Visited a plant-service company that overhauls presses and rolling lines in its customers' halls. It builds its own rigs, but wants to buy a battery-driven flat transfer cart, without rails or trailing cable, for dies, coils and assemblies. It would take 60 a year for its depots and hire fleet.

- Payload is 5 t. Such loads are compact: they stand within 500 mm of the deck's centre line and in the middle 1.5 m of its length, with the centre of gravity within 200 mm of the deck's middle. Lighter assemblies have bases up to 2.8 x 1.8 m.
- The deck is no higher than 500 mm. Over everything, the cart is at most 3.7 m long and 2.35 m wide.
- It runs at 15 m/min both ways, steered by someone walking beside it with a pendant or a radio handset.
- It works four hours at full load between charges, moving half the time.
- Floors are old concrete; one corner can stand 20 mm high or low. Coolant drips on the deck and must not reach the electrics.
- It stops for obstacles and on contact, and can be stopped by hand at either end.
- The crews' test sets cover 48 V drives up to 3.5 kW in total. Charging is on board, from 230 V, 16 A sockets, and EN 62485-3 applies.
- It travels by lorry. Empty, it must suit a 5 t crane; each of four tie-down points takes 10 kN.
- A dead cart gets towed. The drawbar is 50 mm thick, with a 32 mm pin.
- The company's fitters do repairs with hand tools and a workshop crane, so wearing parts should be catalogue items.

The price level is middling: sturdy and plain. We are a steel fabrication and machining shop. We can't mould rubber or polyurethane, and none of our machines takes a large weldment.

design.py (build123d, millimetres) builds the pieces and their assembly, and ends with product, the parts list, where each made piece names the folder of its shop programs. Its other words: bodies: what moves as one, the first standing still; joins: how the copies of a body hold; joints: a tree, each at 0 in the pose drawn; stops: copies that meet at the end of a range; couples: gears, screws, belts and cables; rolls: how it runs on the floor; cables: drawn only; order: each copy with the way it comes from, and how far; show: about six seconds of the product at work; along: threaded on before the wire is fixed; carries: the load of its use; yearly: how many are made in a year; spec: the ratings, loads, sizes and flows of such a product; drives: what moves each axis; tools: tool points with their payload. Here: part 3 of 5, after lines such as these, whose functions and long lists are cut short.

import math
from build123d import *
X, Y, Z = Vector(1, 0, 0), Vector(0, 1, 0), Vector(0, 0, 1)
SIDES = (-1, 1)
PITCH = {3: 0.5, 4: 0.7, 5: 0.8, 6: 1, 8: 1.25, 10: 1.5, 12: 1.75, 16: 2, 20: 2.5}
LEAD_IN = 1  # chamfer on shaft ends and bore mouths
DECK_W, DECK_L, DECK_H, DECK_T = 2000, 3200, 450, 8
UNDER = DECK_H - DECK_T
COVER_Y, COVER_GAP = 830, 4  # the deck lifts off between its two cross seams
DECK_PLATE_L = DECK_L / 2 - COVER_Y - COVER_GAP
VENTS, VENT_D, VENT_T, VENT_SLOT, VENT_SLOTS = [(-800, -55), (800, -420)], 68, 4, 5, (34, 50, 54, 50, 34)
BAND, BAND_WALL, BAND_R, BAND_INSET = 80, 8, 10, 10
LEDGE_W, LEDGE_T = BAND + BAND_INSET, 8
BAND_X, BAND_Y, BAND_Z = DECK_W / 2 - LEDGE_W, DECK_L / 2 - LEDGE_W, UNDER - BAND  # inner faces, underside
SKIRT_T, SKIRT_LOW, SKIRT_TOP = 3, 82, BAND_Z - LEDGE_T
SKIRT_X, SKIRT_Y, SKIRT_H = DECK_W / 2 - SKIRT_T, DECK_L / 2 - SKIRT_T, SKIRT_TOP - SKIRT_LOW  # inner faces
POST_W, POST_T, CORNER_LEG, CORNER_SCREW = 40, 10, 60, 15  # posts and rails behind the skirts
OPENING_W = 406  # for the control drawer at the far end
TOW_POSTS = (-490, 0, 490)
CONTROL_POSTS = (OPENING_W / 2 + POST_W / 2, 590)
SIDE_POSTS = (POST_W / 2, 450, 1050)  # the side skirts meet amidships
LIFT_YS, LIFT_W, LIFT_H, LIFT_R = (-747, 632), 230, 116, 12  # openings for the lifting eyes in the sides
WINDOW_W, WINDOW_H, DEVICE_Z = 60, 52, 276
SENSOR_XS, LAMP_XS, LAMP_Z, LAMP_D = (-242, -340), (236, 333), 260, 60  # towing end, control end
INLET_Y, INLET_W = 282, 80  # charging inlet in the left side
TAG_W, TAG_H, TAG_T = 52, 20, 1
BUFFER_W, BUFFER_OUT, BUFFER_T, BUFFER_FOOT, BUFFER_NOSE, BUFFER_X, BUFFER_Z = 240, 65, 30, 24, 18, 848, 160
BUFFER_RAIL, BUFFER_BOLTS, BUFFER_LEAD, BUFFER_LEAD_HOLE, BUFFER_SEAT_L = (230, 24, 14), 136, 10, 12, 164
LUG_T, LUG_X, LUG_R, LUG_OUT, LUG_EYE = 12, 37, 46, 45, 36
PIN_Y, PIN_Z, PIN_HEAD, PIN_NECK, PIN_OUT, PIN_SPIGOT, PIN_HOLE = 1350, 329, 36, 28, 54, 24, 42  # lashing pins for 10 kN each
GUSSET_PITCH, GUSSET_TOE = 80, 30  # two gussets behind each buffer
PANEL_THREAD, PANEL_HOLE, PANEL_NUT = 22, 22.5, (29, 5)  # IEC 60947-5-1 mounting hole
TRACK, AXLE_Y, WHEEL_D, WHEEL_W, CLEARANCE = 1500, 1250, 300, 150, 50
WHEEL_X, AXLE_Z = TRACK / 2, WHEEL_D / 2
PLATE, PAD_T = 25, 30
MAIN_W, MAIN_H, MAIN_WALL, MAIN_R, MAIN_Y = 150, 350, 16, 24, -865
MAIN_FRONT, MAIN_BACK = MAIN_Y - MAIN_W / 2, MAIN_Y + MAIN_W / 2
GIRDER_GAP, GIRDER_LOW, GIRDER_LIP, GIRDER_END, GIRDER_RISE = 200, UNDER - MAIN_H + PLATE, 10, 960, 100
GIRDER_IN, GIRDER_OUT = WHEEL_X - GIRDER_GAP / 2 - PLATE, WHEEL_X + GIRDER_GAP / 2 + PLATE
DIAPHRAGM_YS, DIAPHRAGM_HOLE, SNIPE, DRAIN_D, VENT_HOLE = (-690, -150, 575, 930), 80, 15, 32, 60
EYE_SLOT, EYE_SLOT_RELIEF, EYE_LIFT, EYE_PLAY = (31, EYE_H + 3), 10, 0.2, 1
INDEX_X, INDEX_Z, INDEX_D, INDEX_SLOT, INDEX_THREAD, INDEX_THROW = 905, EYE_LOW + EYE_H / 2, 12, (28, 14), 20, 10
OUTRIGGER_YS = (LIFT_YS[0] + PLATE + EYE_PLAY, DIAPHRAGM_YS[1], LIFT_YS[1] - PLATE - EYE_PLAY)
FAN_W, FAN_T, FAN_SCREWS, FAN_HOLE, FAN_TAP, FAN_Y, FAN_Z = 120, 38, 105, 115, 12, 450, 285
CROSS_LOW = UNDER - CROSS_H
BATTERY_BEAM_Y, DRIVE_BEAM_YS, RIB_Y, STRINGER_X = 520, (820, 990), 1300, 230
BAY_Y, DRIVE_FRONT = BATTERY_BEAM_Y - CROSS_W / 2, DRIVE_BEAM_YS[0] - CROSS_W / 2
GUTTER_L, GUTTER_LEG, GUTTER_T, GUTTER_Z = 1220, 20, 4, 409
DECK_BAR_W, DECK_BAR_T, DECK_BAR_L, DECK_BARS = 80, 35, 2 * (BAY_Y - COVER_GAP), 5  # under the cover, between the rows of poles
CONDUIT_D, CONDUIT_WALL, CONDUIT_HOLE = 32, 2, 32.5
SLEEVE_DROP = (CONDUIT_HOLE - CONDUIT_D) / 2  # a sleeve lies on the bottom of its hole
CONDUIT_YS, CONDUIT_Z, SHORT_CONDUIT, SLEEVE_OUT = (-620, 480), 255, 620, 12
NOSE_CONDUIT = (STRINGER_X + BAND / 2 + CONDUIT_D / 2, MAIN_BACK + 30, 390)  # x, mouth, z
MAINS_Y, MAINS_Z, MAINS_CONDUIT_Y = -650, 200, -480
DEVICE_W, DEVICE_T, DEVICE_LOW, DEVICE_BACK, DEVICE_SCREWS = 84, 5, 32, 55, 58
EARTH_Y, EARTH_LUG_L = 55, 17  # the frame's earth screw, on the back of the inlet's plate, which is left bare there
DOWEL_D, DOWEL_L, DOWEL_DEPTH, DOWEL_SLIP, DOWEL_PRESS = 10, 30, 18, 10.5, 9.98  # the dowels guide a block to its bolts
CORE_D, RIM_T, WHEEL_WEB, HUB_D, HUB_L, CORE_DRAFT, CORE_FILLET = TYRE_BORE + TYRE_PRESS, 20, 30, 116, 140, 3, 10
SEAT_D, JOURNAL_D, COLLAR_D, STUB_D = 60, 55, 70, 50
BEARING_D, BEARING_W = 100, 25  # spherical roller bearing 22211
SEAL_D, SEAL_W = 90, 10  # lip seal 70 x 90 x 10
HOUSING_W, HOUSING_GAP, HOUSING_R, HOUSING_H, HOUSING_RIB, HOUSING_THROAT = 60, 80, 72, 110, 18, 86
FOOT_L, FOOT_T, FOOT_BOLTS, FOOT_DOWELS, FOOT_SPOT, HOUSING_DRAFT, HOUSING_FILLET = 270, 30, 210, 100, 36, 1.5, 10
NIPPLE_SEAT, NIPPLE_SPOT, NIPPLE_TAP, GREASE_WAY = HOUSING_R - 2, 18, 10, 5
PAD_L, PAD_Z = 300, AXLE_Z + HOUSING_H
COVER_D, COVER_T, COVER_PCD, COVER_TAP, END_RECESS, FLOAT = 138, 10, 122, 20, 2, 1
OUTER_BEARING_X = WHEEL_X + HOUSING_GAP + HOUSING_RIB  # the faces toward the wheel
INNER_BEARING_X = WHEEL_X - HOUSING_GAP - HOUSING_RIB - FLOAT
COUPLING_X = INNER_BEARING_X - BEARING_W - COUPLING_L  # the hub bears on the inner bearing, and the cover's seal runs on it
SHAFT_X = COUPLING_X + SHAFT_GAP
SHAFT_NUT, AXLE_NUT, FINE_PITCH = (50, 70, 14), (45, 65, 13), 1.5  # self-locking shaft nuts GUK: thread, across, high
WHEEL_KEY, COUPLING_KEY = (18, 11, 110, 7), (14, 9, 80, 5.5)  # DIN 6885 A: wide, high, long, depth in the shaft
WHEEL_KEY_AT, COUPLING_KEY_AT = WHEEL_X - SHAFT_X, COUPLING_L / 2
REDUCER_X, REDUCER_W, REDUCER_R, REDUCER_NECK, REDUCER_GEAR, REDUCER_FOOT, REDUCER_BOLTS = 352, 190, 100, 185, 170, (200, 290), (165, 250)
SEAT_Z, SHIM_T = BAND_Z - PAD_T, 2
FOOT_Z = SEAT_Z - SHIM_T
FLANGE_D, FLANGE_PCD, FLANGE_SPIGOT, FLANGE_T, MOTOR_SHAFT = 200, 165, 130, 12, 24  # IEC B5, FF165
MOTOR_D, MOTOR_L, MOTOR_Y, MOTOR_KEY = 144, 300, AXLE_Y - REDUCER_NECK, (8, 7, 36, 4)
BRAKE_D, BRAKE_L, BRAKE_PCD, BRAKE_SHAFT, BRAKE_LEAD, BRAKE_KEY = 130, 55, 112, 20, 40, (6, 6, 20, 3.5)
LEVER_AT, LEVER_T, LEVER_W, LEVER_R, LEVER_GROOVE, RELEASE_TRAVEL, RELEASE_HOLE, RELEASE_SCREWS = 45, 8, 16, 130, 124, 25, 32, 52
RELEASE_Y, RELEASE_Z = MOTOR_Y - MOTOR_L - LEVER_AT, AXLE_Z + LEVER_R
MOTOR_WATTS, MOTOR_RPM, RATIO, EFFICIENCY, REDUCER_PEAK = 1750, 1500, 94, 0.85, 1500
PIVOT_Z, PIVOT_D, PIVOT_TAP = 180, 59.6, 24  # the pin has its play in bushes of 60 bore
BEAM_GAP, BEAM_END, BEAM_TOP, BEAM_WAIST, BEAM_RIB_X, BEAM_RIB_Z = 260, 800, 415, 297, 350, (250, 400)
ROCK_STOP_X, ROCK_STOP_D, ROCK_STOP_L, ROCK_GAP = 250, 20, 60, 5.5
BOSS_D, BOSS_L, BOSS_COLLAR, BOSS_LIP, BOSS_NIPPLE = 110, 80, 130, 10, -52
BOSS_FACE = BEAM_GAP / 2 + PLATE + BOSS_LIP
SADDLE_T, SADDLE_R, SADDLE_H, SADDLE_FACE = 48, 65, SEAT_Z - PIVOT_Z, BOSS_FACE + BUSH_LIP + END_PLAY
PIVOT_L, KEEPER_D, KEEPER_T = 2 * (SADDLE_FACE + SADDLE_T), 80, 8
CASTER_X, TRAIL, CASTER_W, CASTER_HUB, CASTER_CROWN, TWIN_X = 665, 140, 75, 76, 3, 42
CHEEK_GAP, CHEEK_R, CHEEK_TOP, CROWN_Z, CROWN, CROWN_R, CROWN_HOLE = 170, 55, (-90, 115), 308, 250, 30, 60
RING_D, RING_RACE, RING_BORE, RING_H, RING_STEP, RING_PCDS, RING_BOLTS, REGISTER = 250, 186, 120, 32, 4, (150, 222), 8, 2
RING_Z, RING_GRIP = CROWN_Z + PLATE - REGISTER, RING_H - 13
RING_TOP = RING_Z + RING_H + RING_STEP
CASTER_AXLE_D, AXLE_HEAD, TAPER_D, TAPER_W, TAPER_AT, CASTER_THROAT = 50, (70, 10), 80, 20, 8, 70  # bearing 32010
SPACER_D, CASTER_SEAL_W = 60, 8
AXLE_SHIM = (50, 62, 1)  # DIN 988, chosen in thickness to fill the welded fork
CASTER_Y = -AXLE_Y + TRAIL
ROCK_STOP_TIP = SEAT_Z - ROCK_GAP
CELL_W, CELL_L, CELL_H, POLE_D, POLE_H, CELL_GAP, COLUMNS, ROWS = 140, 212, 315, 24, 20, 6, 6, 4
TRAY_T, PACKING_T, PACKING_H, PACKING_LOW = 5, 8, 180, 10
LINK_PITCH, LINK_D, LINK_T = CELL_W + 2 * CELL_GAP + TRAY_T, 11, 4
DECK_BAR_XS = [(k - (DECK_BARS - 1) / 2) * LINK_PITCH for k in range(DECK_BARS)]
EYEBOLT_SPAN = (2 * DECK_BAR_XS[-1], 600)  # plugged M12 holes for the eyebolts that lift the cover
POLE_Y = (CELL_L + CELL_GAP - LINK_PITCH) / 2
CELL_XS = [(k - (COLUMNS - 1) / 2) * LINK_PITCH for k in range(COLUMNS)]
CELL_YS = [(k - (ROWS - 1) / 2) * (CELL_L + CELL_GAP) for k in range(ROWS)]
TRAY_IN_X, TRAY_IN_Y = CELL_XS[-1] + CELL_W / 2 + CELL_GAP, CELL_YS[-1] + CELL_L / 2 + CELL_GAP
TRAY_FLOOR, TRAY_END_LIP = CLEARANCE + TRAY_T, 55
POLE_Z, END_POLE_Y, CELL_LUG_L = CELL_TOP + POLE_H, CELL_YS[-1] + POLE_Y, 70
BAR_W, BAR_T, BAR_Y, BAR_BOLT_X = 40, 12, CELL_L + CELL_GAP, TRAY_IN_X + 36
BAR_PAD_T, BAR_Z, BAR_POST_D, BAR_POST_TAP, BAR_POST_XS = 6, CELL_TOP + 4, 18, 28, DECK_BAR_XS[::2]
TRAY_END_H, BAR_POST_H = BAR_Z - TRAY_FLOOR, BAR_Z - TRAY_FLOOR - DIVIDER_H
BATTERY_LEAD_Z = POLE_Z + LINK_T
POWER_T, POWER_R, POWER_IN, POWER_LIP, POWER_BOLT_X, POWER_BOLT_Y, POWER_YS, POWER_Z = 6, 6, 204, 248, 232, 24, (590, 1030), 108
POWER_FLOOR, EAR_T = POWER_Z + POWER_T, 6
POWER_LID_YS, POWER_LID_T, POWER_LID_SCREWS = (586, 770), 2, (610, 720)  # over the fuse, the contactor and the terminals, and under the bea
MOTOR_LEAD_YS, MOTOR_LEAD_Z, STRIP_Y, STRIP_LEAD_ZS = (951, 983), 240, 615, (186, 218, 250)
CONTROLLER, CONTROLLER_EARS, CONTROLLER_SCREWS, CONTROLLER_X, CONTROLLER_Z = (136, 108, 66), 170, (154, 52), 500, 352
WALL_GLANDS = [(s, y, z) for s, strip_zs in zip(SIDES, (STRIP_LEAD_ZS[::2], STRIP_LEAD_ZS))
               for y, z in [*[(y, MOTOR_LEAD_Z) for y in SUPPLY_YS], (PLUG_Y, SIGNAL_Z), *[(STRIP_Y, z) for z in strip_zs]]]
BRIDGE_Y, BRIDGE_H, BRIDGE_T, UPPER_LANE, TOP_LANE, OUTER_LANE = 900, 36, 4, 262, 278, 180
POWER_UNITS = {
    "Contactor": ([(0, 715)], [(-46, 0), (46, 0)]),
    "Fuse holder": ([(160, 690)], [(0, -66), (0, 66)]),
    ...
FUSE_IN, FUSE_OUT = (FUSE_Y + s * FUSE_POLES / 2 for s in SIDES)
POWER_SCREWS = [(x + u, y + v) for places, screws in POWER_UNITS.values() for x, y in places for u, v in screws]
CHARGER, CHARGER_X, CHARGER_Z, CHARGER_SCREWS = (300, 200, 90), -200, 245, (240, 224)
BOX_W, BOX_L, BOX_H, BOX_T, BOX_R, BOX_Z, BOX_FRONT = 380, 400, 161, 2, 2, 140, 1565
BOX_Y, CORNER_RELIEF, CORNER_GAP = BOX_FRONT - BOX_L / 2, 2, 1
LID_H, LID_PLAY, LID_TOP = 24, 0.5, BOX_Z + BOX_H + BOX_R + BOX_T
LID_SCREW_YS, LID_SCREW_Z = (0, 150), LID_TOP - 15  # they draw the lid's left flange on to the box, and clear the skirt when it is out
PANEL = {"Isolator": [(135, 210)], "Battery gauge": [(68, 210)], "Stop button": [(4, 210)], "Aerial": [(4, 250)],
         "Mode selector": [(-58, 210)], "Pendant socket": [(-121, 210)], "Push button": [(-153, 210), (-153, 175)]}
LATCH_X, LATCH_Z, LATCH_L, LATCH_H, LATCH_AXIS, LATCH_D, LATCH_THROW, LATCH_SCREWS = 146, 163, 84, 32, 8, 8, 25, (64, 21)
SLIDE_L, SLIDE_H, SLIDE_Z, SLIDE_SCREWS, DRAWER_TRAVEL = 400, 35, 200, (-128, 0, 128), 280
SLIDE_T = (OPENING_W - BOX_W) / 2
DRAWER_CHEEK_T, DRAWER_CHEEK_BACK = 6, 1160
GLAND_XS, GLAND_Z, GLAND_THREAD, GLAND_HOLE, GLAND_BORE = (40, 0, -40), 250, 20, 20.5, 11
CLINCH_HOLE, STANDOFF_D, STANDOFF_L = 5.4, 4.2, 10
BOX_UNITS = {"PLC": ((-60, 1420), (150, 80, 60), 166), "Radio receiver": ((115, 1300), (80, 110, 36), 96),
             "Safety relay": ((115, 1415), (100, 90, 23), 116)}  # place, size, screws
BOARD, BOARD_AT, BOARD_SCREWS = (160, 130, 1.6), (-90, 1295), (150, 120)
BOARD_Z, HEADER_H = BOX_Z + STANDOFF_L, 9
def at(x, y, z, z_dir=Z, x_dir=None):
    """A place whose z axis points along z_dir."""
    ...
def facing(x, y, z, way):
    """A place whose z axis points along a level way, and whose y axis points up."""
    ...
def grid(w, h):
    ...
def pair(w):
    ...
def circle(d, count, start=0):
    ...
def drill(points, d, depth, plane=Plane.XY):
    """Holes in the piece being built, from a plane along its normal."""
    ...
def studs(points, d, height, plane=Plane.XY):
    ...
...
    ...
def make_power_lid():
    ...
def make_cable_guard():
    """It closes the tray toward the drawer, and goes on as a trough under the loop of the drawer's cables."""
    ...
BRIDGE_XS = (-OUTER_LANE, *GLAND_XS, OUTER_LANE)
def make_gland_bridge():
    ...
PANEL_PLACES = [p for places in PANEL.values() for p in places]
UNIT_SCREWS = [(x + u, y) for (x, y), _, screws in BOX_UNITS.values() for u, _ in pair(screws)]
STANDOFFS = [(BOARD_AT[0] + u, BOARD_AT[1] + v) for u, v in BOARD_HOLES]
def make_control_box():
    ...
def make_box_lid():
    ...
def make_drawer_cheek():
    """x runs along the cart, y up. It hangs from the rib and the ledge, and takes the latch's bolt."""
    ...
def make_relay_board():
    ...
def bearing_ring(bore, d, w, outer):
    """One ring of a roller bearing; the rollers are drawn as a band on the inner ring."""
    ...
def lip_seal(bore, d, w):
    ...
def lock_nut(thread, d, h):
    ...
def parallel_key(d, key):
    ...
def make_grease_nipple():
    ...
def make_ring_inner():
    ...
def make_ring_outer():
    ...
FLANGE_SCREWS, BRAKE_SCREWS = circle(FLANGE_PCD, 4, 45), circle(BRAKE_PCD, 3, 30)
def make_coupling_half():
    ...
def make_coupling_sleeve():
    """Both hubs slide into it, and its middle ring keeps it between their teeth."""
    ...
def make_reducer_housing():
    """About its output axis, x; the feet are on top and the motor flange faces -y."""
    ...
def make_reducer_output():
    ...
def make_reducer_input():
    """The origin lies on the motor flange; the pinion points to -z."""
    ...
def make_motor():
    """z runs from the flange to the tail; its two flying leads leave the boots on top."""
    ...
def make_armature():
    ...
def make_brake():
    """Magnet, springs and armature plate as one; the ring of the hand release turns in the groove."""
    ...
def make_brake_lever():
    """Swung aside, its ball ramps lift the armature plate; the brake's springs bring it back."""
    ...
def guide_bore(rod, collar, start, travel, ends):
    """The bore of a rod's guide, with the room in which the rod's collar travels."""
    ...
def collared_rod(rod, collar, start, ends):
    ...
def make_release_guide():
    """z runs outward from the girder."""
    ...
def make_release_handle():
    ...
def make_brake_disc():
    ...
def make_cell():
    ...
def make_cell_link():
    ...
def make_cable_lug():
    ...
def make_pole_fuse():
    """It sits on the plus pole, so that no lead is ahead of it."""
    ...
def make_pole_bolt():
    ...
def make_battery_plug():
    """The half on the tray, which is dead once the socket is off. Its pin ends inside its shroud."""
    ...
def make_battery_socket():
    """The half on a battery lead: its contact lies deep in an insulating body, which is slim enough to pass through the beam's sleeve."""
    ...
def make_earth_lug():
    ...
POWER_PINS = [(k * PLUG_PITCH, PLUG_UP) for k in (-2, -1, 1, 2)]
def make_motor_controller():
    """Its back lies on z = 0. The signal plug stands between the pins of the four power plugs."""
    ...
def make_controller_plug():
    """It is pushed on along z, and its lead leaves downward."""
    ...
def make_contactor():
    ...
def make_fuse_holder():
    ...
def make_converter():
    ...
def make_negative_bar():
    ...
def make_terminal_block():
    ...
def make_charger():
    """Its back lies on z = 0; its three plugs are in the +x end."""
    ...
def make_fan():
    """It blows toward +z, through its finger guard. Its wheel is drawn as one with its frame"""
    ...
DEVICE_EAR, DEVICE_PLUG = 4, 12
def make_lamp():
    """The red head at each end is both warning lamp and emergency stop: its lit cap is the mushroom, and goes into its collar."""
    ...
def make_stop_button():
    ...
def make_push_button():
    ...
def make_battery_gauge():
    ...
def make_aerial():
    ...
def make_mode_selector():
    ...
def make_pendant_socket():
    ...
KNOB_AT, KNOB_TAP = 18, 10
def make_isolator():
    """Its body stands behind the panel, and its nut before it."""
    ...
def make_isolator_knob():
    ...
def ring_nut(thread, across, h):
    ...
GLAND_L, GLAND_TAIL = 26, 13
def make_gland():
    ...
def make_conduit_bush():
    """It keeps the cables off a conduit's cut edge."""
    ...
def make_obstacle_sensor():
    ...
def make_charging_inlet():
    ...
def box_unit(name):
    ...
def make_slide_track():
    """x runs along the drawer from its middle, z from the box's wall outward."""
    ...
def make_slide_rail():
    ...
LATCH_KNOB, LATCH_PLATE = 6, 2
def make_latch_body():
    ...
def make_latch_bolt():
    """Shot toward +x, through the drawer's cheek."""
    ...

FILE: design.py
INDEX_ROD, INDEX_HEX = (INDEX_D, 15, -16), (22, 10)


def make_plunger_body():
    """z runs from the outrigger's face, away from the lifting eye."""
    ends = (1 - PLATE, INDEX_HEX[1])
    with BuildPart() as part:
        revolve(half_section(shank(INDEX_THREAD, -ends[0])), Axis.Z)
        extrude(hexagon(INDEX_HEX[0]), INDEX_HEX[1])
        revolve(half_section(guide_bore(*INDEX_ROD, INDEX_THROW, ends)), Axis.Z, mode=Mode.SUBTRACT)
    return part.part


def make_plunger_pin():
    """Its own spring shoots it."""
    neck = INDEX_HEX[1] + 1
    knob = [(16, neck), (16, neck + 14), (30, neck + 18), (30, neck + 26)]
    with BuildPart() as part:
        revolve(half_section([*collared_rod(*INDEX_ROD, (-PLATE - INDEX_THROW, neck)), *knob]), Axis.Z)
        chamfer(part.edges().sort_by(Axis.Z)[0], LEAD_IN)
        fillet(part.edges().sort_by(Axis.Z)[-1], 4)
    return part.part


# ================================================================ bought: fasteners
HEX = {8: (13, 5.3), 10: (16, 6.4), 12: (18, 7.5), 16: (24, 10), 20: (30, 12.5)}  # across flats, head
ROCK_NUT_H = 18  # ISO 4032 M20
CAP = {4: (7, 3), 6: (10, 5), 8: (13, 6), 10: (16, 8), 12: (18, 10)}  # head, key
WASHER = (10.5, 20, 2)  # ISO 7089 M10
BUTTON = {3: (5.7, 1.65, 2), 4: (7.6, 2.2, 2.5), 5: (9.5, 2.75, 3), 6: (10.5, 3.3, 4)}  # head, height, key


def hexagon(flats):
    with BuildSketch() as sketch:
        RegularPolygon(flats / 2, 6, major_radius=False)
    return sketch.sketch


def shank(d, length):
    return [(d - 1, -length), (d, 0.5 - length), (d, 0)]


def hex_bolt(d, length):
    with BuildPart() as part:
        revolve(half_section(shank(d, length)), Axis.Z)
        extrude(hexagon(HEX[d][0]), HEX[d][1])
    return part.part


def cap_screw(d, length):
    head, key = CAP[d]
    with BuildPart() as part:
        revolve(half_section([*shank(d, length), (head, 0), (head, 0.9 * d), (head - 0.2 * d, d)]), Axis.Z)
        extrude(Plane.XY.offset(0.45 * d) * hexagon(key), d, mode=Mode.SUBTRACT)
    return part.part


def button_screw(d, length):
    head, h, key = BUTTON[d]
    with BuildPart() as part:
        revolve(half_section([*shank(d, length), (head, 0), (head, 0.15 * h), (0.85 * head, 0.5 * h), (0.5 * head, h)]), Axis.Z)
        extrude(Plane.XY.offset(0.35 * h) * hexagon(key), d, mode=Mode.SUBTRACT)
    return part.part


def set_screw(d, length):
    with BuildPart() as part:
        revolve(half_section(shank(d, length)), Axis.Z)
        extrude(hexagon(d / 2), -0.65 * d, mode=Mode.SUBTRACT)
    return part.part


def make_nut():
    with BuildPart() as part:
        extrude(hexagon(HEX[10][0]), 8.4)
        studs([(0, 0)], 15, 11.4)  # collar with the nylon ring
        drill([(0, 0)], 10, 11.4)
    return part.part


def make_rock_nut():
    with BuildPart() as part:
        extrude(hexagon(HEX[ROCK_STOP_D][0]), ROCK_NUT_H)
        drill([(0, 0)], ROCK_STOP_D, ROCK_NUT_H)
    return part.part


def washer(bore, d, t):
    return turned([(d, 0), (d, t)], [(bore, 0), (bore, t)])


def make_clinch_nut():
    return turned([(CLINCH_HOLE, -0.9), (CLINCH_HOLE, 0), (7.9, 0), (7.9, 2)], [(4, -0.9), (4, 2)])


def make_standoff():
    return turned([(STANDOFF_D, 0), (STANDOFF_D, STANDOFF_L)], [(3, 0), (3, STANDOFF_L)])


def make_dowel():
    return turned(stepped(0, [(DOWEL_D, DOWEL_L)]))


# ================================================================ places of the copies; left comes before right, front before rear
def about(place, points, z=0, turn=False):
    """Places on a pattern in the plane of another place; turn points them the other way."""
    return [place * Pos(u, v, z) * Rot(180 * turn, 0, 0) for place in (place if isinstance(place, list) else [place]) for u, v in points]


def on_axle(u, out=1):
    """On both drive axles, u from the middle of the cart, facing outward or inward."""
    return [facing(s * u, AXLE_Y, AXLE_Z, X * s * out) for s in SIDES]


def on_casters(offsets):
    """On both caster axles; each offset is (distance from the fork's middle, way that it faces)."""
    return [facing(s * CASTER_X + u, CASTER_Y, AXLE_Z, X * way) for s in SIDES for u, way in offsets]


def on_twins(offsets):
    """The same, from the middle of each of the four caster wheels."""
    return on_casters([(t * TWIN_X + u, way) for t in SIDES for u, way in offsets])


def across(ys):
    """Plates that stand across the cart on both sides, with their x pointing outward."""
    return [facing(0, y + s * PLATE / 2, 0, Y * -s) for s in SIDES for y in ys]


def by_side(*rows):
    """Several left-and-right lists as one: all left places, then all right ones."""
    return [row[k] for k in range(2) for row in rows]


def both_ways(u):
    return [(s * u, s) for s in SIDES]


def on_end(end, x, z, out=0):
    """On the inner face of an end skirt, facing outward."""
    return facing(x, end * (SKIRT_Y + out), z, Y * end)


def on_side(side, y, z, out=0):
    return facing(side * (SKIRT_X + out), y, z, X * side)


def on_panel(x, z, out=0):
    return facing(x, BOX_FRONT + out, z, Y)


def round_deck(x, y, z):
    """Towing end, control end, left and right; -y of the piece looks outward."""
    return [at(0, -y, z), at(0, y, z, Z, -X)], [at(-x, 0, z, Z, -Y), at(x, 0, z, Z, Y)]


END_BANDS, SIDE_BANDS = round_deck(BAND_X + BAND / 2, BAND_Y + BAND / 2, BAND_Z + BAND / 2)
END_LEDGES, SIDE_LEDGES = round_deck(BAND_X + LEDGE_W / 2, BAND_Y + LEDGE_W / 2, BAND_Z - LEDGE_T / 2)
INNER_HOUSINGS, OUTER_HOUSINGS = on_axle(WHEEL_X - HOUSING_GAP, -1), on_axle(WHEEL_X + HOUSING_GAP)
HOUSINGS = by_side(INNER_HOUSINGS, OUTER_HOUSINGS)
SADDLES = [facing(0, -AXLE_Y + s * SADDLE_FACE, PIVOT_Z, Y * s) for s in SIDES]
# The middle of each pillow block's base, looking down.
BASES = [*[p * Pos(0, HOUSING_H, HOUSING_W / 2) * Rot(90, 0, 0) for p in HOUSINGS],
         *[p * Pos(0, SADDLE_H, SADDLE_T / 2) * Rot(90, 0, 0) for p in SADDLES]]
DRIVE_BEARINGS = by_side(on_axle(INNER_BEARING_X, -1), on_axle(OUTER_BEARING_X))
MOTORS = [facing(s * REDUCER_X, MOTOR_Y, AXLE_Z, -Y) for s in SIDES]
BRAKES = [p * Pos(0, 0, MOTOR_L) for p in MOTORS]
RELEASES = [facing(s * GIRDER_OUT, RELEASE_Y, RELEASE_Z, X * s) for s in SIDES]
PLUNGERS = [at(s * INDEX_X, y - e * (1.5 * PLATE + EYE_PLAY), INDEX_Z, Y * -e) for s in SIDES for e, y in zip(SIDES, LIFT_YS)]
FAN = facing(-GIRDER_OUT, FAN_Y, FAN_Z, -X)
RINGS = [at(s * CASTER_X, -AXLE_Y, RING_Z) for s in SIDES]
BOSSES = [facing(0, -AXLE_Y + s * BOSS_FACE, PIVOT_Z, Y * s) for s in SIDES]
DEVICES = [*[on_end(e, x, DEVICE_Z, -DEVICE_BACK) for e, x in zip(SIDES, SENSOR_XS)], on_side(-1, INLET_Y, DEVICE_Z, -DEVICE_BACK)]
LAMPS = [on_end(e, x, LAMP_Z, SKIRT_T) for e, x in zip(SIDES, LAMP_XS)]

BUFFERS = [on_end(e, s * BUFFER_X, BUFFER_Z, SKIRT_T) for e in SIDES for s in SIDES]
SLIDES = [at(s * BOX_W / 2, BOX_Y, SLIDE_Z, X * s, Y) for s in SIDES]
GLANDS = [facing(x, BOX_FRONT - BOX_L, GLAND_Z, -Y) for x in GLAND_XS]
TRAY_GLANDS = [at(s * (POWER_IN + POWER_T), y, z, X * s) for s, y, z in WALL_GLANDS]
SOCKETS = [at(s * (POWER_IN + POWER_T), FUSE_IN, MOTOR_LEAD_Z, X * s) for s in SIDES]
BRIDGE = facing(0, BRIDGE_Y, UPPER_LANE, Y)
LATCH = at(LATCH_X, BOX_FRONT, LATCH_Z, Y, X)
LID_SCREWS = [at(-BOX_W / 2, BOX_Y + y, LID_SCREW_Z, -X) for y in LID_SCREW_YS]
CHARGER_PLACE = facing(CHARGER_X, MAIN_BACK, CHARGER_Z, Y)
CONTROLLERS = [facing(s * CONTROLLER_X, DRIVE_FRONT, CONTROLLER_Z, -Y) for s in SIDES]
BAR_BOLTS = [(x, s * BAR_Y) for s in SIDES for x in BAR_BOLT_XS]
# The spacers before, between and behind the rows of cells: the first and the last lie on the tray's walls.
SPACER_YS = [PACKING_T / 2 - TRAY_IN_Y, *[(a + b) / 2 for a, b in zip(CELL_YS, CELL_YS[1:])], TRAY_IN_Y - PACKING_T / 2]
ORIGIN, MIDDLE = Location(), [(0, 0)]

PLACES = {
    "Deck plate": [at(0, e * (DECK_L - DECK_PLATE_L) / 2, UNDER) for e in SIDES],
    "Front deck cover": [at(0, 0, UNDER)], "Rear deck cover": [at(0, 0, UNDER)],
    "Deck vent": [at(x, y, DECK_H - VENT_T) for x, y in VENTS],
    "Deck plug": [at(x, y, DECK_H) for x, y in grid(*EYEBOLT_SPAN)],
    "Seam seal": [at(0, e * (COVER_Y + COVER_GAP), UNDER, Z, X * -e) for e in SIDES],
    "End band": END_BANDS, "Side band": SIDE_BANDS, "End ledge": END_LEDGES, "Side ledge": SIDE_LEDGES,
    "Tow lug": [facing(s * LUG_X + LUG_T / 2, -BAND_Y - BAND, BAND_Z + BAND / 2, -X) for s in SIDES],
    "Girder web": [facing(s * (GIRDER_IN + PLATE / 2) - PLATE / 2, 0, 0, X) for s in SIDES],
    "Outer web": [facing(s * (GIRDER_OUT - PLATE / 2) - PLATE / 2, 0, 0, X) for s in SIDES],
    "Girder top": [at(s * WHEEL_X, 0, UNDER - PLATE, Z, Y) for s in SIDES],
    "Girder bottom": [at(s * WHEEL_X, 0, GIRDER_LOW - PLATE, Z, Y) for s in SIDES],
    "Diaphragm": [facing(s * WHEEL_X, y + PLATE / 2, (UNDER - PLATE + GIRDER_LOW) / 2, -Y) for s in SIDES for y in DIAPHRAGM_YS],
    "Outrigger": across(OUTRIGGER_YS), "Lifting eye": across(LIFT_YS),
    "Eye stop screw": [at(s * EYE_STOP_X, y, EYE_TOP) for s in SIDES for y in LIFT_YS],
    "Plunger body": PLUNGERS, "Plunger pin": PLUNGERS,
    "Main beam": [at(0, MAIN_Y, MAIN_Z)],
    "Main beam cap": [facing(s * BAND_X, MAIN_Y, 0, X * s) for s in SIDES],
    "Battery beam": [at(0, s * BATTERY_BEAM_Y, CROSS_Z) for s in SIDES],
    "Drive beam": [at(0, y, CROSS_Z) for y in DRIVE_BEAM_YS],
    "Gutter": [at(0, MAIN_BACK + GUTTER_LEG, GUTTER_Z, Z, -X), at(0, DRIVE_FRONT - GUTTER_LEG, GUTTER_Z)],
    "Rib": [at(0, RIB_Y, BAND_Z + BAND / 2)],
    "Stringer": [at(s * STRINGER_X, (MAIN_FRONT - BAND_Y) / 2, BAND_Z + BAND / 2, Z, Y) for s in SIDES],
    "Deck bar": [at(x, 0, UNDER - DECK_BAR_T, Z, Y) for x in DECK_BAR_XS],
    "Cover ledger": [facing(0, e * BAY_Y, UNDER - DECK_BAR_T, Y * -e) for e in SIDES],
    "Bearing pad": [at(s * (WHEEL_X + t * (HOUSING_GAP + HOUSING_W / 2)), AXLE_Y, PAD_Z, Z, Y) for s in SIDES for t in SIDES],
    "Reducer seat": [at(0, 0, BAND_Z, -Z, -X), at(0, 0, SEAT_Z)],
    "Pivot pad": [at(0, -AXLE_Y, SEAT_Z)],
    "Pad gusset": [facing(s * STRINGER_X, MAIN_FRONT, 0, -X) for s in SIDES],
    "Long conduit": [at(s * (GIRDER_IN - CONDUIT_D / 2), CONDUIT_YS[0], CONDUIT_Z, Y) for s in SIDES],
    "Short conduit": [at(-GIRDER_OUT - CONDUIT_D / 2, MAINS_CONDUIT_Y, MAINS_Z, Y), at(*NOSE_CONDUIT, -Y)],
    "Girder sleeve": [at(-GIRDER_OUT - SLEEVE_OUT, MAINS_Y, MAINS_Z - SLEEVE_DROP, X)],
    "Beam sleeve": [at(s * CELL_XS[-1], BATTERY_BEAM_Y - BEAM_SLEEVE / 2, BATTERY_LEAD_Z - SLEEVE_DROP, Y) for s in SIDES],
    "Skirt post": [*[on_end(-1, x, 0) for x in TOW_POSTS], *[on_end(1, s * x, 0) for s in SIDES for x in CONTROL_POSTS],
                   *[on_side(s, e * y, 0) for s in SIDES for e in SIDES for y in SIDE_POSTS]],
    "Buffer seat": about(BUFFERS, MIDDLE, -SKIRT_T),
    "Buffer gusset": [facing(s * BUFFER_X + u, e * SKIRT_Y, 0, X * e) for e in SIDES for s in SIDES for u, _ in pair(GUSSET_PITCH)],
    "Pin block": [on_side(s, e * PIN_Y, PIN_Z) for s in SIDES for e in SIDES],
    "Lashing pin": [on_side(s, e * PIN_Y, PIN_Z) for s in SIDES for e in SIDES],
    "Corner post": [at(s * SKIRT_X, e * SKIRT_Y, 0, Z, X * -s if s == e else Y * -e) for e in SIDES for s in SIDES],
    "End rail": [at(0, e * (SKIRT_Y - 1.5 * POST_T), SKIRT_LOW + POST_W / 2) for e in SIDES],
    "Side rail": [at(s * (SKIRT_X - 1.5 * POST_T), 0, SKIRT_LOW + POST_W / 2, Z, Y) for s in SIDES],
    "Device plate": DEVICES,
    "Drawer cheek": [facing(s * (OPENING_W + DRAWER_CHEEK_T) / 2 - DRAWER_CHEEK_T / 2, 0, 0, X) for s in SIDES],
    "Tow skirt": [on_end(-1, 0, 0)],
    "Lamp skirt": [facing(0, DECK_L / 2, 0, -Y)],
    "Sensor skirt": [on_end(1, 0, 0)],
    "Front side skirt": [facing(x, 0, 0, -X) for x in (-SKIRT_X, DECK_W / 2)],
    "Inlet skirt": [facing(-DECK_W / 2, 0, 0, X)],
    "Rear side skirt": [facing(SKIRT_X, 0, 0, X)],
    "Skirt screw": [*[on_end(-1, x, z, SKIRT_T) for x, z in TOW_SCREWS], *[on_end(1, s * x, z, SKIRT_T) for s in SIDES for x, z in CONTROL_SCREWS],
                    *[on_side(s, e * y, z, SKIRT_T) for s in SIDES for e in SIDES for y, z in SIDE_SCREWS]],
    "Buffer": BUFFERS, "Buffer rail": BUFFERS,
    "Buffer screw": about(BUFFERS, pair(BUFFER_BOLTS), -SKIRT_T - POST_T, turn=True),
    "Tag": [on_end(e, x, DEVICE_Z - (WINDOW_H + TAG_H) / 2, SKIRT_T) for e, x in zip(SIDES, SENSOR_XS)],
    "Lamp": LAMPS,
    "Lamp nut": about(LAMPS, MIDDLE, -SKIRT_T, turn=True),
    "Obstacle sensor": about(DEVICES[:2], MIDDLE, DEVICE_T),
    "Charging inlet": about(DEVICES[2], MIDDLE, DEVICE_T),
    "Earth lug": about(DEVICES[2], [(0, EARTH_Y)], turn=True),
    "Earth screw": about(DEVICES[2], [(0, EARTH_Y)], -1, turn=True),
    "Device screw": about(DEVICES, pair(DEVICE_SCREWS), DEVICE_T + DEVICE_EAR),

    "Drive core": on_axle(WHEEL_X),
    "Tread": on_axle(WHEEL_X), "Tyre band": on_axle(WHEEL_X),
    "Drive shaft": on_axle(SHAFT_X),
    "Wheel key": on_axle(SHAFT_X + WHEEL_KEY_AT),
    "Coupling key": on_axle(SHAFT_X + COUPLING_KEY_AT),
    "Shaft sleeve": on_axle(WHEEL_X + HUB_L / 2),
    "Shaft nut": on_axle(OUTER_BEARING_X + BEARING_W),
    "Drive bearing inner": DRIVE_BEARINGS, "Drive bearing outer": DRIVE_BEARINGS,
    "Bearing housing": HOUSINGS,
    "Open cover": about(INNER_HOUSINGS, MIDDLE, HOUSING_W),
    "End cover": about(OUTER_HOUSINGS, MIDDLE, HOUSING_W),
    "Cover screw": about(HOUSINGS, COVER_SCREWS, HOUSING_W + COVER_T),
    "Housing seal": about(HOUSINGS, MIDDLE, SEAL_W, turn=True),
    "Cover seal": about(INNER_HOUSINGS, MIDDLE, HOUSING_W + COVER_T - SEAL_W),
    "Grease nipple": about(BASES[:4], MIDDLE, HOUSING_H + NIPPLE_SEAT),
    "Dowel": about(BASES, pair(FOOT_DOWELS), -DOWEL_L / 2),
    "Block bolt": about(BASES, pair(FOOT_BOLTS), FOOT_T),
    "Coupling half": by_side(on_axle(COUPLING_X), on_axle(COUPLING_X, -1)),
    "Coupling sleeve": on_axle(COUPLING_X),
    "Reducer housing": [at(s * REDUCER_X, AXLE_Y, AXLE_Z) for s in SIDES],
    "Reducer shim": [at(s * REDUCER_X, AXLE_Y, FOOT_Z) for s in SIDES],
    "Reducer output": on_axle(REDUCER_X),
    "Reducer input": MOTORS, "Motor": MOTORS, "Armature": MOTORS, "Brake": BRAKES, "Brake disc": BRAKES,
    "Reducer bolt": [at(s * x, y, FOOT_Z - FOOT_T, -Z) for s in SIDES for x, y in SEAT_HOLES],
    "Motor screw": about(MOTORS, FLANGE_SCREWS, FLANGE_T),
    "Brake screw": about(BRAKES, BRAKE_SCREWS, BRAKE_L),
    "Brake lever": about(BRAKES, MIDDLE, LEVER_AT),
    "Release guide": RELEASES, "Release handle": RELEASES,
    "Release screw": about(RELEASES, pair(RELEASE_SCREWS), DEVICE_EAR),

    "Beam web": [facing(0, -AXLE_Y + s * BEAM_GAP / 2, 0, Y * s) for s in SIDES],
    "Beam cap": [at(0, -AXLE_Y, BEAM_WAIST)],
    "Rock stop": [at(s * ROCK_STOP_X, -AXLE_Y, ROCK_STOP_TIP - ROCK_STOP_L, -Z) for s in SIDES],
    "Rock nut": [at(s * ROCK_STOP_X, -AXLE_Y, BEAM_WAIST, -Z) for s in SIDES],
    "Beam rib": [facing(s * BEAM_RIB_X, -AXLE_Y, 0, X * s) for s in SIDES],
    "Ring seat": [at(s * CASTER_X, -AXLE_Y, RING_TOP - REGISTER) for s in SIDES],
    "Pivot boss": BOSSES, "Pivot bush": BOSSES,
    "Pivot nipple": [p * Pos(0, -BOSS_D / 2, BOSS_NIPPLE) * Rot(90, 0, 0) for p in BOSSES],
    "Pivot pin": [at(0, -AXLE_Y, PIVOT_Z, Y)],
    "Saddle": SADDLES,
    "Keeper": about(SADDLES, MIDDLE, SADDLE_T),
    "Keeper bolt": about(SADDLES, MIDDLE, SADDLE_T + KEEPER_T),
    "Ring inner": RINGS, "Ring outer": RINGS,
    "Inner ring screw": about(RINGS, circle(RING_PCDS[0], RING_BOLTS, 22.5), RING_GRIP),
    "Outer ring screw": about(RINGS, circle(RING_PCDS[1], RING_BOLTS, 22.5), RING_H + RING_STEP - REGISTER + PLATE),
    "Fork crown": [at(s * CASTER_X, -AXLE_Y, CROWN_Z) for s in SIDES],
    "Fork cheek": on_casters([(-CHEEK_GAP / 2 - PLATE, 1), (CHEEK_GAP / 2, 1)]),
    "Caster core": on_twins([(0, 1)]), "Caster tread": on_twins([(0, 1)]), "Caster band": on_twins([(0, 1)]),
    "Caster axle": on_casters([(-CHEEK_GAP / 2 - PLATE, 1)]),
    "Axle nut": on_casters([(CHEEK_GAP / 2 + PLATE, 1)]),
    "Distance tube": on_twins([(-TAPER_AT, 1)]),
    "Caster cone": on_twins(both_ways(TAPER_AT)), "Caster cup": on_twins(both_ways(TAPER_AT)),
    "Caster spacer": on_twins(both_ways(TAPER_AT + TAPER_W)),
    "Axle shim": on_casters(both_ways(CHEEK_GAP / 2 - AXLE_SHIM[2])),
    "Caster seal": on_twins(both_ways(CASTER_HUB / 2 - CASTER_SEAL_W)),

    "Battery tray": [ORIGIN],
    "Tray end": [at(s * TRAY_IN_X, 0, TRAY_FLOOR, Z, X * s) for s in SIDES],
    "Tray divider": [facing(x + (LINK_PITCH - TRAY_T) / 2, 0, TRAY_FLOOR, X) for x in CELL_XS[:-1]],
    "Cell packing": [facing(x + s * (CELL_W / 2 + CELL_GAP), 0, TRAY_FLOOR, X * -s) for x in CELL_XS for s in SIDES],
    "Cell spacer": [facing(x, y - PACKING_T / 2, TRAY_FLOOR, Y) for x in CELL_XS for y in SPACER_YS],
    "Clamp post": [at(x, s * BAR_Y, BAR_Z - BAR_POST_H) for x in BAR_POST_XS for s in SIDES],
    "Tray bolt": [at(x, y, CROSS_LOW - TRAY_T, -Z) for x, y in TRAY_BOLTS],
    "Cell": [at(x, y, TRAY_FLOOR, Z, X * (-1) ** k) for k, x in enumerate(CELL_XS) for y in CELL_YS],
    "Cell link": [*[at(x, (a + b) / 2, POLE_Z, Z, Y) for x in CELL_XS for a, b in zip(CELL_YS, CELL_YS[1:])],
                  *[at(x + LINK_PITCH / 2, -END_POLE_Y * (-1) ** k, POLE_Z) for k, x in enumerate(CELL_XS[:-1])]],
    "Cable lug": [at(CELL_XS[0], END_POLE_Y, POLE_Z)], "Pole fuse": [at(CELL_XS[-1], END_POLE_Y, POLE_Z)],
    "Pole bolt": [at(x, y + s * POLE_Y, POLE_Z + LINK_T) for x in CELL_XS for y in CELL_YS for s in SIDES],
    "Clamp bar": [at(0, s * BAR_Y, BAR_Z) for s in SIDES],
    "Clamp pad": [at(0, s * BAR_Y, BAR_Z - BAR_PAD_T) for s in SIDES],
    "Clamp washer": [at(x, y, BAR_Z + BAR_T) for x, y in BAR_BOLTS],
    "Clamp bolt": [at(x, y, BAR_Z + BAR_T + WASHER[2]) for x, y in BAR_BOLTS],
    "Clamp nut": [at(x, y, BAR_Z - TRAY_T, -Z) for x, y in grid(2 * BAR_BOLT_X, 2 * BAR_Y)],
    "Power tray": [ORIGIN], "Cable guard": [ORIGIN],
    "Power wall": [facing(0, POWER_YS[0], 0, Y)],
    "Power lid": [at(0, 0, CROSS_LOW)],
    "Power lid screw": [at(x, y, CROSS_LOW + POWER_LID_T) for x, y in POWER_LID_HOLES],
    **{name: [at(x, y, POWER_FLOOR) for x, y in places] for name, (places, _) in POWER_UNITS.items()},
    "Unit screw": [at(x, y, POWER_FLOOR + EAR_T) for x, y in POWER_SCREWS],
    "Gland bridge": [BRIDGE],
    "Tray gland": [*TRAY_GLANDS, *about(BRIDGE, [(x, 0) for x in BRIDGE_XS], BRIDGE_T)],
    "Tray gland nut": [*about(TRAY_GLANDS, MIDDLE, -POWER_T, turn=True), *about(BRIDGE, [(x, 0) for x in BRIDGE_XS], turn=True)],
    "Battery socket": SOCKETS, "Battery plug": SOCKETS,
    "Socket nut": about(SOCKETS, MIDDLE, -POWER_T, turn=True),
    "Power tray bolt": [at(x, y, CROSS_LOW - POWER_T, -Z) for x, y in POWER_BOLTS],
    "Motor controller": CONTROLLERS,
    "Controller screw": about(CONTROLLERS, grid(*CONTROLLER_SCREWS), EAR_T),
    "Controller plug": about(CONTROLLERS, POWER_PINS, CONTROLLER[2]),
    "Charger": [CHARGER_PLACE],
    "Charger screw": about(CHARGER_PLACE, grid(*CHARGER_SCREWS), EAR_T),
    "Fan": [FAN],
    "Fan screw": about(FAN, grid(FAN_SCREWS, FAN_SCREWS), FAN_T),

    "Control box": [at(0, BOX_Y, BOX_Z)],
    "Box lid": [at(LID_PLAY, BOX_Y, LID_TOP, -Z, -X)],
    "Lid screw": about(LID_SCREWS, MIDDLE, BOX_T),
    "Clinch nut": [*about(LID_SCREWS, MIDDLE, -BOX_T, turn=True), *about(LATCH, grid(*LATCH_SCREWS), -BOX_T, turn=True),
                   *[at(x, y, BOX_Z, -Z) for x, y in UNIT_SCREWS]],
    "Standoff": [at(x, y, BOX_Z) for x, y in STANDOFFS],
    "Relay board": [at(*BOARD_AT, BOARD_Z)],
    "Board screw": [at(x, y, BOARD_Z + BOARD[2]) for x, y in STANDOFFS],
    **{name: [at(*place, BOX_Z + BOX_T)] for name, (place, _, _) in BOX_UNITS.items()},
    "Box screw": [at(x, y, BOX_Z + BOX_T + DEVICE_EAR) for x, y in UNIT_SCREWS],
    **{name: [on_panel(x, z) for x, z in places] for name, places in PANEL.items()},
    "Isolator nut": [on_panel(*PANEL["Isolator"][0])],
    "Isolator knob": [on_panel(*PANEL["Isolator"][0], KNOB_AT)],
    "Panel nut": about([on_panel(x, z) for x, z in PANEL_PLACES[1:]], MIDDLE, -BOX_T, turn=True),
    "Gland": GLANDS,
    "Gland nut": about(GLANDS, MIDDLE, -BOX_T, turn=True),
    "Slide track": SLIDES, "Slide rail": SLIDES,
    "Rail screw": about(SLIDES, [(x, 0) for x in SLIDE_SCREWS], -BOX_T, turn=True),
    "Track screw": about(SLIDES, [(x, 0) for x in SLIDE_SCREWS], SLIDE_T + DRAWER_CHEEK_T),
    "Latch body": [LATCH], "Latch bolt": [LATCH],
    "Latch screw": about(LATCH, grid(*LATCH_SCREWS), LATCH_PLATE),
}
PLACES["Conduit bush"] = [end for name, length in CONDUITS.items() for p in PLACES[name] for end in (p * Rot(180, 0, 0), p * Pos(0, 0, length))]

# Standard screws: the standard, thread and length.
SCREWS = {
    "Skirt screw": ("ISO7380", 6, 12), "Buffer screw": ("ISO4762", 8, 25), "Device screw": ("ISO7380", 4, 10),
    "Cover screw": ("ISO4762", 8, 25), "Block bolt": ("ISO4017", 16, 55), "Reducer bolt": ("ISO4017", 16, 55),
    "Release screw": ("ISO4762", 6, 16), "Motor screw": ("ISO4762", 10, 25), "Brake screw": ("ISO4762", 6, 65),
    "Keeper bolt": ("ISO4017", 12, 25), "Inner ring screw": ("ISO4762", 12, 40), "Outer ring screw": ("ISO4762", 12, 40),
    "Tray bolt": ("ISO4017", 12, 25), "Rock stop": ("ISO4017", ROCK_STOP_D, ROCK_STOP_L), "Clamp bolt": ("ISO4017", 10, 35),
    "Unit screw": ("ISO4762", 6, 12), "Power tray bolt": ("ISO4017", 10, 20), "Charger screw": ("ISO4762", 6, 16),
    "Lid screw": ("ISO7380", 4, 8), "Board screw": ("ISO7380", 3, 6), "Box screw": ("ISO7380", 4, 10),
    "Rail screw": ("ISO7380", 4, 8), "Track screw": ("ISO7380", 4, 10), "Latch screw": ("ISO7380", 4, 8), "Earth screw": ("ISO7380", 5, 6),
    "Deck plug": ("ISO4026", 12, 20), "Eye stop screw": ("ISO4762", 10, 16), "Fan screw": ("ISO4762", 4, 45), "Power lid screw": ("ISO4762", 6, 12),
    "Controller screw": ("ISO4762", 6, 16),
}


def put(name, shape=None):
    """All copies of a piece; a standard screw needs no shape."""
    if shape is None:
        standard, d, length = SCREWS[name]
        shape = {"ISO4017": hex_bolt, "ISO4762": cap_screw, "ISO7380": button_screw, "ISO4026": set_screw}[standard](d, length)
    return [place * shape for place in PLACES[name]]


if __name__ == "__main__":
    assembly = Compound(children=[
        *put("Deck plate", make_deck_plate()),  # Deck plate
        *put("Front deck cover", make_front_deck_cover()),  # Front deck cover
        *put("Rear deck cover", make_rear_deck_cover()),  # Rear deck cover
        *put("Deck vent", make_deck_vent()),  # Deck vent
        *put("Deck plug"),  # Deck plug
        *put("Seam seal", make_seam_seal()),  # Seam seal
        *put("End band", make_end_band()),  # End band
        *put("Side band", make_side_band()),  # Side band
        *put("End ledge", make_end_ledge()),  # End ledge
        *put("Side ledge", make_side_ledge()),  # Side ledge
        *put("Tow lug", make_tow_lug()),  # Tow lug
        *put("Girder web", make_girder_web()),  # Girder web
        *put("Outer web", make_outer_web()),  # Outer web
        *put("Girder top", make_girder_top()),  # Girder top
        *put("Girder bottom", make_girder_bottom()),  # Girder bottom
        *put("Diaphragm", make_diaphragm()),  # Diaphragm
        *put("Outrigger", make_outrigger()),  # Outrigger
        *put("Lifting eye", make_lifting_eye()),  # Lifting eye
        *put("Eye stop screw"),  # Eye stop screw
        *put("Plunger body", make_plunger_body()),  # Plunger body
        *put("Plunger pin", make_plunger_pin()),  # Plunger pin
        *put("Main beam", make_main_beam()),  # Main beam
        *put("Main beam cap", make_main_beam_cap()),  # Main beam cap
        *put("Battery beam", make_battery_beam()),  # Battery beam
        *put("Drive beam", make_drive_beam()),  # Drive beam
        *put("Gutter", make_gutter()),  # Gutter
        *put("Rib", make_rib()),  # Rib
        *put("Stringer", make_stringer()),  # Stringer
        *put("Deck bar", make_deck_bar()),  # Deck bar
        *put("Cover ledger", make_cover_ledger()),  # Cover ledger
        *put("Bearing pad", make_bearing_pad()),  # Bearing pad
        *put("Reducer seat", make_reducer_seat()),  # Reducer seat
        *put("Pivot pad", make_pivot_pad()),  # Pivot pad
        *put("Pad gusset", make_pad_gusset()),  # Pad gusset
        *put("Long conduit", make_long_conduit()),  # Long conduit
        *put("Short conduit", make_short_conduit()),  # Short conduit

        *put("Girder sleeve", make_girder_sleeve()),  # Girder sleeve
        *put("Beam sleeve", make_beam_sleeve()),  # Beam sleeve
        *put("Conduit bush", make_conduit_bush()),  # Conduit bush
        *put("Skirt post", make_skirt_post()),  # Skirt post
        *put("Buffer seat", make_buffer_seat()),  # Buffer seat
        *put("Buffer gusset", make_buffer_gusset()),  # Buffer gusset
        *put("Pin block", make_pin_block()),  # Pin block
        *put("Lashing pin", make_lashing_pin()),  # Lashing pin
        *put("Corner post", make_corner_post()),  # Corner post
        *put("End rail", make_end_rail()),  # End rail
        *put("Side rail", make_side_rail()),  # Side rail
        *put("Device plate", make_device_plate()),  # Device plate
        *put("Drawer cheek", make_drawer_cheek()),  # Drawer cheek
        *put("Tow skirt", make_tow_skirt()),  # Tow skirt
        *put("Lamp skirt", make_lamp_skirt()),  # Lamp skirt
        *put("Sensor skirt", make_sensor_skirt()),  # Sensor skirt
        *put("Front side skirt", make_front_side_skirt()),  # Front side skirt
        *put("Inlet skirt", make_inlet_skirt()),  # Inlet skirt
        *put("Rear side skirt", make_rear_side_skirt()),  # Rear side skirt
        *put("Skirt screw"),  # Skirt screw
        *put("Buffer", make_buffer()),  # Buffer
        *put("Buffer rail", make_buffer_rail()),  # Buffer rail
        *put("Buffer screw"),  # Buffer screw
        *put("Tag", make_tag()),  # Tag
        *put("Lamp", make_lamp()),  # Lamp
        *put("Lamp nut", ring_nut(PANEL_THREAD, *PANEL_NUT)),  # Lamp nut
        *put("Obstacle sensor", make_obstacle_sensor()),  # Obstacle sensor
        *put("Charging inlet", make_charging_inlet()),  # Charging inlet
        *put("Earth lug", make_earth_lug()),  # Earth lug
        *put("Earth screw"),  # Earth screw
        *put("Device screw"),  # Device screw
        *put("Drive core", make_drive_core()),  # Drive core
        *put("Tread", make_tread()),  # Tread
        *put("Tyre band", tyre_band(WHEEL_W)),  # Tyre band
        *put("Drive shaft", make_drive_shaft()),  # Drive shaft
        *put("Wheel key", parallel_key(SEAT_D, WHEEL_KEY)),  # Wheel key
        *put("Coupling key", parallel_key(STUB_D, COUPLING_KEY)),  # Coupling key
        *put("Shaft sleeve", make_shaft_sleeve()),  # Shaft sleeve
        *put("Shaft nut", lock_nut(*SHAFT_NUT)),  # Shaft nut
        *put("Drive bearing inner", bearing_ring(JOURNAL_D, BEARING_D, BEARING_W, outer=False)),  # Drive bearing inner
        *put("Drive bearing outer", bearing_ring(JOURNAL_D, BEARING_D, BEARING_W, outer=True)),  # Drive bearing outer
        *put("Bearing housing", make_bearing_housing()),  # Bearing housing
        *put("Open cover", make_open_cover()),  # Open cover
        *put("End cover", make_end_cover()),  # End cover
        *put("Cover screw"),  # Cover screw
        *put("Housing seal", lip_seal(COLLAR_D, SEAL_D, SEAL_W)),  # Housing seal
        *put("Cover seal", lip_seal(COLLAR_D, SEAL_D, SEAL_W)),  # Cover seal
        *put("Grease nipple", make_grease_nipple()),  # Grease nipple
        *put("Dowel", make_dowel()),  # Dowel
        *put("Block bolt"),  # Block bolt
        *put("Coupling half", make_coupling_half()),  # Coupling half
        *put("Coupling sleeve", make_coupling_sleeve()),  # Coupling sleeve
        *put("Reducer housing", make_reducer_housing()),  # Reducer housing
        *put("Reducer shim", make_reducer_shim()),  # Reducer shim
        *put("Reducer output", make_reducer_output()),  # Reducer output
        *put("Reducer input", make_reducer_input()),  # Reducer input
        *put("Motor", make_motor()),  # Motor
        *put("Armature", make_armature()),  # Armature
        *put("Brake", make_brake()),  # Brake
        *put("Brake disc", make_brake_disc()),  # Brake disc
        *put("Brake lever", make_brake_lever()),  # Brake lever
        *put("Reducer bolt"),  # Reducer bolt
        *put("Motor screw"),  # Motor screw
        *put("Brake screw"),  # Brake screw
        *put("Release guide", make_release_guide()),  # Release guide
        *put("Release handle", make_release_handle()),  # Release handle
        *put("Release screw"),  # Release screw
        *put("Beam web", make_beam_web()),  # Beam web
        *put("Beam cap", make_beam_cap()),  # Beam cap
        *put("Rock stop"),  # Rock stop
        *put("Rock nut", make_rock_nut()),  # Rock nut
        *put("Beam rib", make_beam_rib()),  # Beam rib
        *put("Ring seat", make_ring_seat()),  # Ring seat
        *put("Pivot boss", make_pivot_boss()),  # Pivot boss
        *put("Pivot bush", make_pivot_bush()),  # Pivot bush
        *put("Pivot nipple", make_grease_nipple()),  # Pivot nipple
        *put("Pivot pin", make_pivot_pin()),  # Pivot pin
        *put("Saddle", make_saddle()),  # Saddle
        *put("Keeper", make_keeper()),  # Keeper
        *put("Keeper bolt"),  # Keeper bolt
        *put("Ring inner", make_ring_inner()),  # Ring inner
        *put("Ring outer", make_ring_outer()),  # Ring outer
        *put("Inner ring screw"),  # Inner ring screw
        *put("Outer ring screw"),  # Outer ring screw
        *put("Fork crown", make_fork_crown()),  # Fork crown
        *put("Fork cheek", make_fork_cheek()),  # Fork cheek
        *put("Caster core", make_caster_core()),  # Caster core
        *put("Caster tread", make_caster_tread()),  # Caster tread
        *put("Caster band", tyre_band(CASTER_W)),  # Caster band
        *put("Caster axle", make_caster_axle()),  # Caster axle
        *put("Axle nut", lock_nut(*AXLE_NUT)),  # Axle nut
        *put("Distance tube", make_distance_tube()),  # Distance tube
        *put("Caster cone", bearing_ring(CASTER_AXLE_D, TAPER_D, TAPER_W, outer=False)),  # Caster cone
        *put("Caster cup", bearing_ring(CASTER_AXLE_D, TAPER_D, TAPER_W, outer=True)),  # Caster cup
        *put("Caster spacer", make_caster_spacer()),  # Caster spacer
        *put("Axle shim", washer(*AXLE_SHIM)),  # Axle shim
        *put("Caster seal", lip_seal(SPACER_D, TAPER_D, CASTER_SEAL_W)),  # Caster seal
        *put("Battery tray", make_battery_tray()),  # Battery tray
        *put("Tray end", make_tray_end()),  # Tray end
        *put("Tray divider", make_tray_divider()),  # Tray divider
        *put("Cell packing", make_cell_packing()),  # Cell packing
        *put("Cell spacer", make_cell_spacer()),  # Cell spacer
        *put("Clamp post", make_clamp_post()),  # Clamp post
        *put("Tray bolt"),  # Tray bolt
        *put("Cell", make_cell()),  # Cell
        *put("Cell link", make_cell_link()),  # Cell link
        *put("Cable lug", make_cable_lug()),  # Cable lug
        *put("Pole fuse", make_pole_fuse()),  # Pole fuse
        *put("Pole bolt", make_pole_bolt()),  # Pole bolt
        *put("Clamp bar", make_clamp_bar()),  # Clamp bar
        *put("Clamp pad", make_clamp_pad()),  # Clamp pad
        *put("Clamp washer", washer(*WASHER)),  # Clamp washer
        *put("Clamp bolt"),  # Clamp bolt
        *put("Clamp nut", make_nut()),  # Clamp nut
        *put("Power tray", make_power_tray()),  # Power tray
        *put("Power wall", make_power_wall()),  # Power wall
        *put("Cable guard", make_cable_guard()),  # Cable guard
        *put("Power lid", make_power_lid()),  # Power lid
        *put("Power lid screw"),  # Power lid screw
        *put("Gland bridge", make_gland_bridge()),  # Gland bridge
        *put("Battery socket", make_battery_socket()),  # Battery socket
        *put("Socket nut", ring_nut(PANEL_THREAD, *PANEL_NUT)),  # Socket nut
        *put("Battery plug", make_battery_plug()),  # Battery plug
        *put("Motor controller", make_motor_controller()),  # Motor controller
        *put("Controller screw"),  # Controller screw
        *put("Controller plug", make_controller_plug()),  # Controller plug
        *put("Contactor", make_contactor()),  # Contactor
        *put("Fuse holder", make_fuse_holder()),  # Fuse holder
        *put("Converter", make_converter()),  # Converter
        *put("Negative bar", make_negative_bar()),  # Negative bar
        *put("Terminal block", make_terminal_block()),  # Terminal block
        *put("Unit screw"),  # Unit screw
        *put("Tray gland", make_gland()),  # Tray gland
        *put("Tray gland nut", ring_nut(GLAND_THREAD, *PANEL_NUT)),  # Tray gland nut
        *put("Power tray bolt"),  # Power tray bolt
        *put("Charger", make_charger()),  # Charger
        *put("Charger screw"),  # Charger screw
        *put("Fan", make_fan()),  # Fan
        *put("Fan screw"),  # Fan screw
        *put("Control box", make_control_box()),  # Control box
        *put("Box lid", make_box_lid()),  # Box lid
        *put("Lid screw"),  # Lid screw
        *put("Clinch nut", make_clinch_nut()),  # Clinch nut
        *put("Standoff", make_standoff()),  # Standoff
        *put("Relay board", make_relay_board()),  # Relay board
        *put("Board screw"),  # Board screw
        *put("PLC", box_unit("PLC")),  # PLC
        *put("Radio receiver", box_unit("Radio receiver")),  # Radio receiver
        *put("Safety relay", box_unit("Safety relay")),  # Safety relay
        *put("Box screw"),  # Box screw
        *put("Isolator", make_isolator()),  # Isolator
        *put("Battery gauge", make_battery_gauge()),  # Battery gauge
        *put("Stop button", make_stop_button()),  # Stop button
        *put("Aerial", make_aerial()),  # Aerial
        *put("Mode selector", make_mode_selector()),  # Mode selector
        *put("Pendant socket", make_pendant_socket()),  # Pendant socket
        *put("Push button", make_push_button()),  # Push button
        *put("Isolator nut", ring_nut(PANEL_THREAD, *PANEL_NUT)),  # Isolator nut
        *put("Isolator knob", make_isolator_knob()),  # Isolator knob
        *put("Panel nut", ring_nut(PANEL_THREAD, *PANEL_NUT)),  # Panel nut
        *put("Gland", make_gland()),  # Gland
        *put("Gland nut", ring_nut(GLAND_THREAD, *PANEL_NUT)),  # Gland nut
        *put("Slide track", make_slide_track()),  # Slide track
        *put("Slide rail", make_slide_rail()),  # Slide rail
        *put("Rail screw"),  # Rail screw
        *put("Track screw"),  # Track screw
        *put("Latch body", make_latch_body()),  # Latch body
        *put("Latch bolt", make_latch_bolt()),  # Latch bolt
        *put("Latch screw"),  # Latch screw
    ])


# ================================================================ the product
def copies(*names):
    return [f"{name}-{k + 1}" for name in names for k in range(len(PLACES[name]))]


def one(name, *numbers):
    return [f"{name}-{k}" for k in numbers]


def side(k, *names, of=2):
    """The left (0) or right (1) half of each piece's copies, or the k-th of more shares."""
    return [c for name in names for c in copies(name)[k * len(PLACES[name]) // of:(k + 1) * len(PLACES[name]) // of]]


def joined(how, firsts, seconds):
    """Each of the first copies to each of the second."""
    return [[a, b, how] for a in firsts for b in seconds]


def paired(how, firsts, seconds):
    """The first copies, shared out in turn among the second."""
    return [[a, seconds[k * len(seconds) // len(firsts)], how] for k, a in enumerate(firsts)]


def step(what, way=None, travel=100):
    return {"put": what, "from": list(way), "travel": travel} if way is not None else {"put": what}


def route(what, *moves):
    """A way in of several straight moves, given from the place outward."""
    return {"put": what, "path": [list(move) for move in moves]}


def group(name, steps, way, travel):
    return [{"group": name, "steps": steps}, step(["@" + name], way, travel)]


def made(material, finish, *names):
    return {name: {"folder": name.lower().replace(" ", "_"), "material": material, "finish": finish} for name in names}


def bought(what, grams, finish="steel", material="steel", threads=()):
    return {"bought": what, "grams": grams, "finish": finish, "material": material, **({"threads": list(threads)} if threads else {})}


def thread(d, z0, z1, centres=MIDDLE, pitch=None, male=False):
    return [{"male": male, "d": d, "pitch": pitch or PITCH[d], "from": [x, y, z0], "to": [x, y, z1]} for x, y in centres]


STEEL, BLUE, GREY, BLACK = "mild steel S235", "#17406e paint", "#55585c paint", "#2b2c2e paint"
LEFT_RIGHT = ("left", "right")
FRAME_PIECES = ["Deck plate", "End band", "Side band", "End ledge", "Side ledge", "Tow lug", "Girder web", "Outer web", "Girder top",
                "Girder bottom", "Diaphragm", "Outrigger", "Main beam", "Main beam cap", "Battery beam", "Drive beam", "Rib", "Stringer",
                "Cover ledger", "Bearing pad", "Reducer seat", "Pivot pad", *CONDUITS, "Skirt post", "Buffer seat", "Gutter",
                "Pad gusset", "Buffer gusset", "Pin block", "Corner post", "End rail", "Side rail", "Device plate", "Drawer cheek"]
COVER_HALVES = ["Front deck cover", "Rear deck cover"]
SKIRTS = ["Tow skirt", "Lamp skirt", "Sensor skirt", "Front side skirt", "Inlet skirt", "Rear side skirt"]
BARREL = thread(PANEL_THREAD, 0, -16, pitch=1, male=True)
RING_NUT = bought("panel nut M22x1", 6, "black plastic", "PA6", thread(PANEL_THREAD, 0, PANEL_NUT[1], pitch=1))
GLAND = bought("cable gland M20x1.5", 14, "black plastic", "PA6", thread(GLAND_THREAD, 0, -GLAND_TAIL, pitch=FINE_PITCH, male=True))
GLAND_NUT = bought("gland nut M20x1.5", 4, "black plastic", "PA6", thread(GLAND_THREAD, 0, PANEL_NUT[1], pitch=FINE_PITCH))
REDUCER = f"helical-bevel reducer, foot-mounted, hardened teeth, ratio {RATIO}, {REDUCER_PEAK} N m, input IEC 90 B5"
